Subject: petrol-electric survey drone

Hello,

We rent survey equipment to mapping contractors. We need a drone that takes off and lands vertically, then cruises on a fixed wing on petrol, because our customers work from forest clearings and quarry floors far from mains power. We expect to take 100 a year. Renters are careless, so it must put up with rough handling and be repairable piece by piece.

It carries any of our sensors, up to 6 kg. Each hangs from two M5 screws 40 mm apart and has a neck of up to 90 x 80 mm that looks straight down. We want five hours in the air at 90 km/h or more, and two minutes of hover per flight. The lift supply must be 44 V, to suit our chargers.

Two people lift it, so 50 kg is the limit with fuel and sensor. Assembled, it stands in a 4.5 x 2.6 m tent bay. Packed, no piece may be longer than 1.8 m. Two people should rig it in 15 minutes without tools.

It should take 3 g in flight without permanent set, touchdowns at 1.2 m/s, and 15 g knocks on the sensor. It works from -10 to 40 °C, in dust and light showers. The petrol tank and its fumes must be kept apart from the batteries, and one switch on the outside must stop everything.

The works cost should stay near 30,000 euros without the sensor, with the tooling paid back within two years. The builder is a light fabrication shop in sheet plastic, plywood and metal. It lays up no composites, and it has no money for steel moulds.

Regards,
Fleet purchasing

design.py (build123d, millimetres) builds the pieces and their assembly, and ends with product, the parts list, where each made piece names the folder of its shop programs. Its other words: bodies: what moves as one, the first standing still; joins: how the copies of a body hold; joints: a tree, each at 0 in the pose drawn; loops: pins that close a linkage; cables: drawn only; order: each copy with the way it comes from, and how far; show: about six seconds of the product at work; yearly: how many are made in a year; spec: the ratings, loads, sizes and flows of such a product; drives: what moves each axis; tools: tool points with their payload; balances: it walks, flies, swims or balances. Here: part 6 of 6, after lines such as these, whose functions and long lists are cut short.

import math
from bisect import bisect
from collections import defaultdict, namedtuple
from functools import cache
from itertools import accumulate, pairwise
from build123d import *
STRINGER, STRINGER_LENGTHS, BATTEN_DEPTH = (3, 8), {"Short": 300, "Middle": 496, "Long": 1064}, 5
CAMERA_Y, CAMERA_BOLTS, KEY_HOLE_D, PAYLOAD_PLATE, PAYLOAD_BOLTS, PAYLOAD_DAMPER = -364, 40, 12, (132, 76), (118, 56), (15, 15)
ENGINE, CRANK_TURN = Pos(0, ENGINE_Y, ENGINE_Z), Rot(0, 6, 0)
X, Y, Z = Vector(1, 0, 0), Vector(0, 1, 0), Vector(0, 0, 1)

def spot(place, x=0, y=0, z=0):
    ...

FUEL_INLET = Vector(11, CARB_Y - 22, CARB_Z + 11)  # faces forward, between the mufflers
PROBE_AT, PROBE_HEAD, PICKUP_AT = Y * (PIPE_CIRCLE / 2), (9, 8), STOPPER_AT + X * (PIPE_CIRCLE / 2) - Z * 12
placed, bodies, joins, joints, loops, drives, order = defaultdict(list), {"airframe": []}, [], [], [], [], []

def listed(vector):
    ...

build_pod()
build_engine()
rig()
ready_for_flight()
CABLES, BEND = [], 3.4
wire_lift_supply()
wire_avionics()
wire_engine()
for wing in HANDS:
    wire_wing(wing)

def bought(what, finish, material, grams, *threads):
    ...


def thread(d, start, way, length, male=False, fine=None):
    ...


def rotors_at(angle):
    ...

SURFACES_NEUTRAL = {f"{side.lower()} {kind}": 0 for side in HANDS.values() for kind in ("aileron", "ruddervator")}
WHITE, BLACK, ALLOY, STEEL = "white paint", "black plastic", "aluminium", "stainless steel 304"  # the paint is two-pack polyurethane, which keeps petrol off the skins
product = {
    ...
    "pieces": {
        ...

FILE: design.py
        **{f"{kind} stringer tape": bought("acrylic foam bonding tape 3 x 0.8", "grey foam", "foam", round(length / 600, 1)) for kind, length in STRINGER_LENGTHS.items()},
        "Hose grommet": bought("silicone grommet 11 x 8", "black rubber", "silicone", 1),
        "Fuel filter": bought("bulkhead fuel filter for 3 mm hose", ALLOY, ALLOY, 12, thread(10, (0, 0, 0), -Z, 16, True, fine=1)),
        "Clunk": bought("fuel pickup weight for 3 mm hose", "brass", "brass", 12),
        "Tank vent": bought("bulkhead vent nipple for 3 mm hose", ALLOY, ALLOY, 2),
        "Grommet": bought("silicone grommet 20 x 14", "black rubber", "silicone", 2),
        "Tray grommet": bought("rubber grommet for a 26 mm hole", "black rubber", "rubber NBR", 1),
        "Tray edging": bought("rubber edging strip for 2 mm sheet", "black rubber", "rubber NBR", 2),
        "Cheek edging": bought("rubber edging strip for 8 mm plate", "black rubber", "rubber NBR", 3),
        "Cable bush": bought("nylon cable bush for a 16 mm hole", BLACK, "PA6", 0.3),
    },
    "bodies": bodies,
    "joins": joins,
    "joints": joints,
    "loops": loops,
    "drives": drives,
    # A sensor that is larger than the camera goes on the same two screws, and hangs through the belly's opening of 100 x 100 in place of the cover
    "tools": [{"on": "Payload plate-1", "at": [0, CAMERA_Y, 230], "payload_kg": 6}],
    "balances": True,
    # Lift rail, 44 V, 180 A in hover at full load: two packs in series, through the fused 400 A contactor and a paired 21 mm2 trunk to the covered bus bars;
    #   a red and a black 13 mm2 ETFE wire to each wing root; from there a sleeved 6 mm2 pair with its signal core to each controller, and three phases along the boom to each motor.
    #   A controller gives 120 A of phase current (7 N m takes 117) and limits its supply to 80 A, so the rail's peak is 320 A.
    #   The monitor takes both packs' balance and thermistor leads, evens out the cells, and reports them by CAN; the autopilot stops the charge if a cell is full or hot.
    # System rail, 22 V: the system battery, through the fuse box, to the power unit (40 A, for starting and for its own charge), and by 10 A to the backup regulator (7.4 V, 15 A) and the power board.
    # Generator rail, 500 W: the starter-alternator's three phases and Hall sensors to the power unit, which charges the lift packs (50 V, 6 A, with a 10 A fuse at the packs' end),
    #   keeps the system battery full (25 V, 2 A), and gives the main 8.4 V at 20 A, from the system battery while the engine stands.
    #   Its control lead carries the feed of its starter relay, the autopilot's command to start or to park, and the engine's speed and angle.
    #   The starter drive turns the blades level and holds them there, at the pistons' bottom centre, and the tips are then 200 clear. The autopilot waits for that report before it descends, but for 20 s at most.
    # 8 V bus, 15 A with every servo at its rated load: main and backup, each through an ideal diode (a transistor and its controller) on the power board. The backup is set 1 V lower, so it gives nothing while the main lives;
    #   with a dead engine the full system battery bears the usual 32 W for two hours. Each of the five servos has its own 5 A fuse, 8.5 A contact and return;
    #   the harness to a wing root also carries two controller signals and the compass's lead. The camera has a 2 A fuse, and its trigger.
    # 5 V, 2 A, two converters joined by ideal diodes, one on the main supply and one on the system battery: the autopilot, which feeds radio, satellite receiver, airspeed sensor,
    #   fuel level probe and monitor from a fused rail. The beacon and each compass have their own fuse; the compasses lie in the wing tips, 1.2 m from the nearest lift lead.
    # Stop circuit: one pole of the switch holds the contactor in (5 V), and the autopilot senses it; a second feeds ignition and starter relay (8 V), each by its own fuse,
    #   and turns the servos' transistors on. So it stops rotors, engine, starter and servos. The autopilot's transistor lies in the ignition's return, and stops the engine alone.
    #   From lift-off to touchdown the autopilot bridges each of these two poles by a transistor with a fuse of its own, so no failed contact, lead, plug or feed fuse ends the flight;
    #   a bridge holds only what the switch has already turned on. The third pole closes when the switch is pressed to stop, and turns both bridges off without the autopilot; it is tried before each flight, with the bridges on. The contactor's enable has two contacts and two wires.
    # The Hall pickup in the crankcase times the ignition. Hoses: clunk to stopper to filter to carburettor, fuelling valve to stopper, stopper to vent valve to vent;
    #   the pitot and both static ports to the airspeed sensor.
    "cables": CABLES,
    "order": order,
    "show": [
        {"move": {"port aileron": 20, "starboard aileron": -20, "port ruddervator": 25, "starboard ruddervator": 25}, "seconds": 0.6},
        {"move": {"port aileron": -20, "starboard aileron": 20, "port ruddervator": -25, "starboard ruddervator": -25, "throttle": -37}, "seconds": 0.8},
        {"move": {**rotors_at(1080), **SURFACES_NEUTRAL}, "seconds": 1.2, "steady": True},
        {"move": {**rotors_at(1800), "pusher": 1080, "throttle": 0}, "seconds": 1, "steady": True},
        {"move": {"pusher": 2880, "throttle": 37, "port aileron": 10, "starboard aileron": -10, "port ruddervator": -12, "starboard ruddervator": 12}, "seconds": 1.2, "steady": True},
        {"move": {**rotors_at(2160), **SURFACES_NEUTRAL, "pusher": 3240, "throttle": -37}, "seconds": 0.6},
        {"move": rotors_at(2880), "seconds": 0.8, "steady": True},
    ],
    "spec": {"size": [4000, 2300, None], "grams": 26500, "volts": 44,  # the mass is dry, with the camera: an estimate from aircraft of this class
             "flows": [{"of": "petrol", "bar": 0.1, "in": listed(PICKUP_AT + Z * 2), "out": listed(spot(ENGINE, *FUEL_INLET) + Y * 6), "bore": 2.5}]},
}
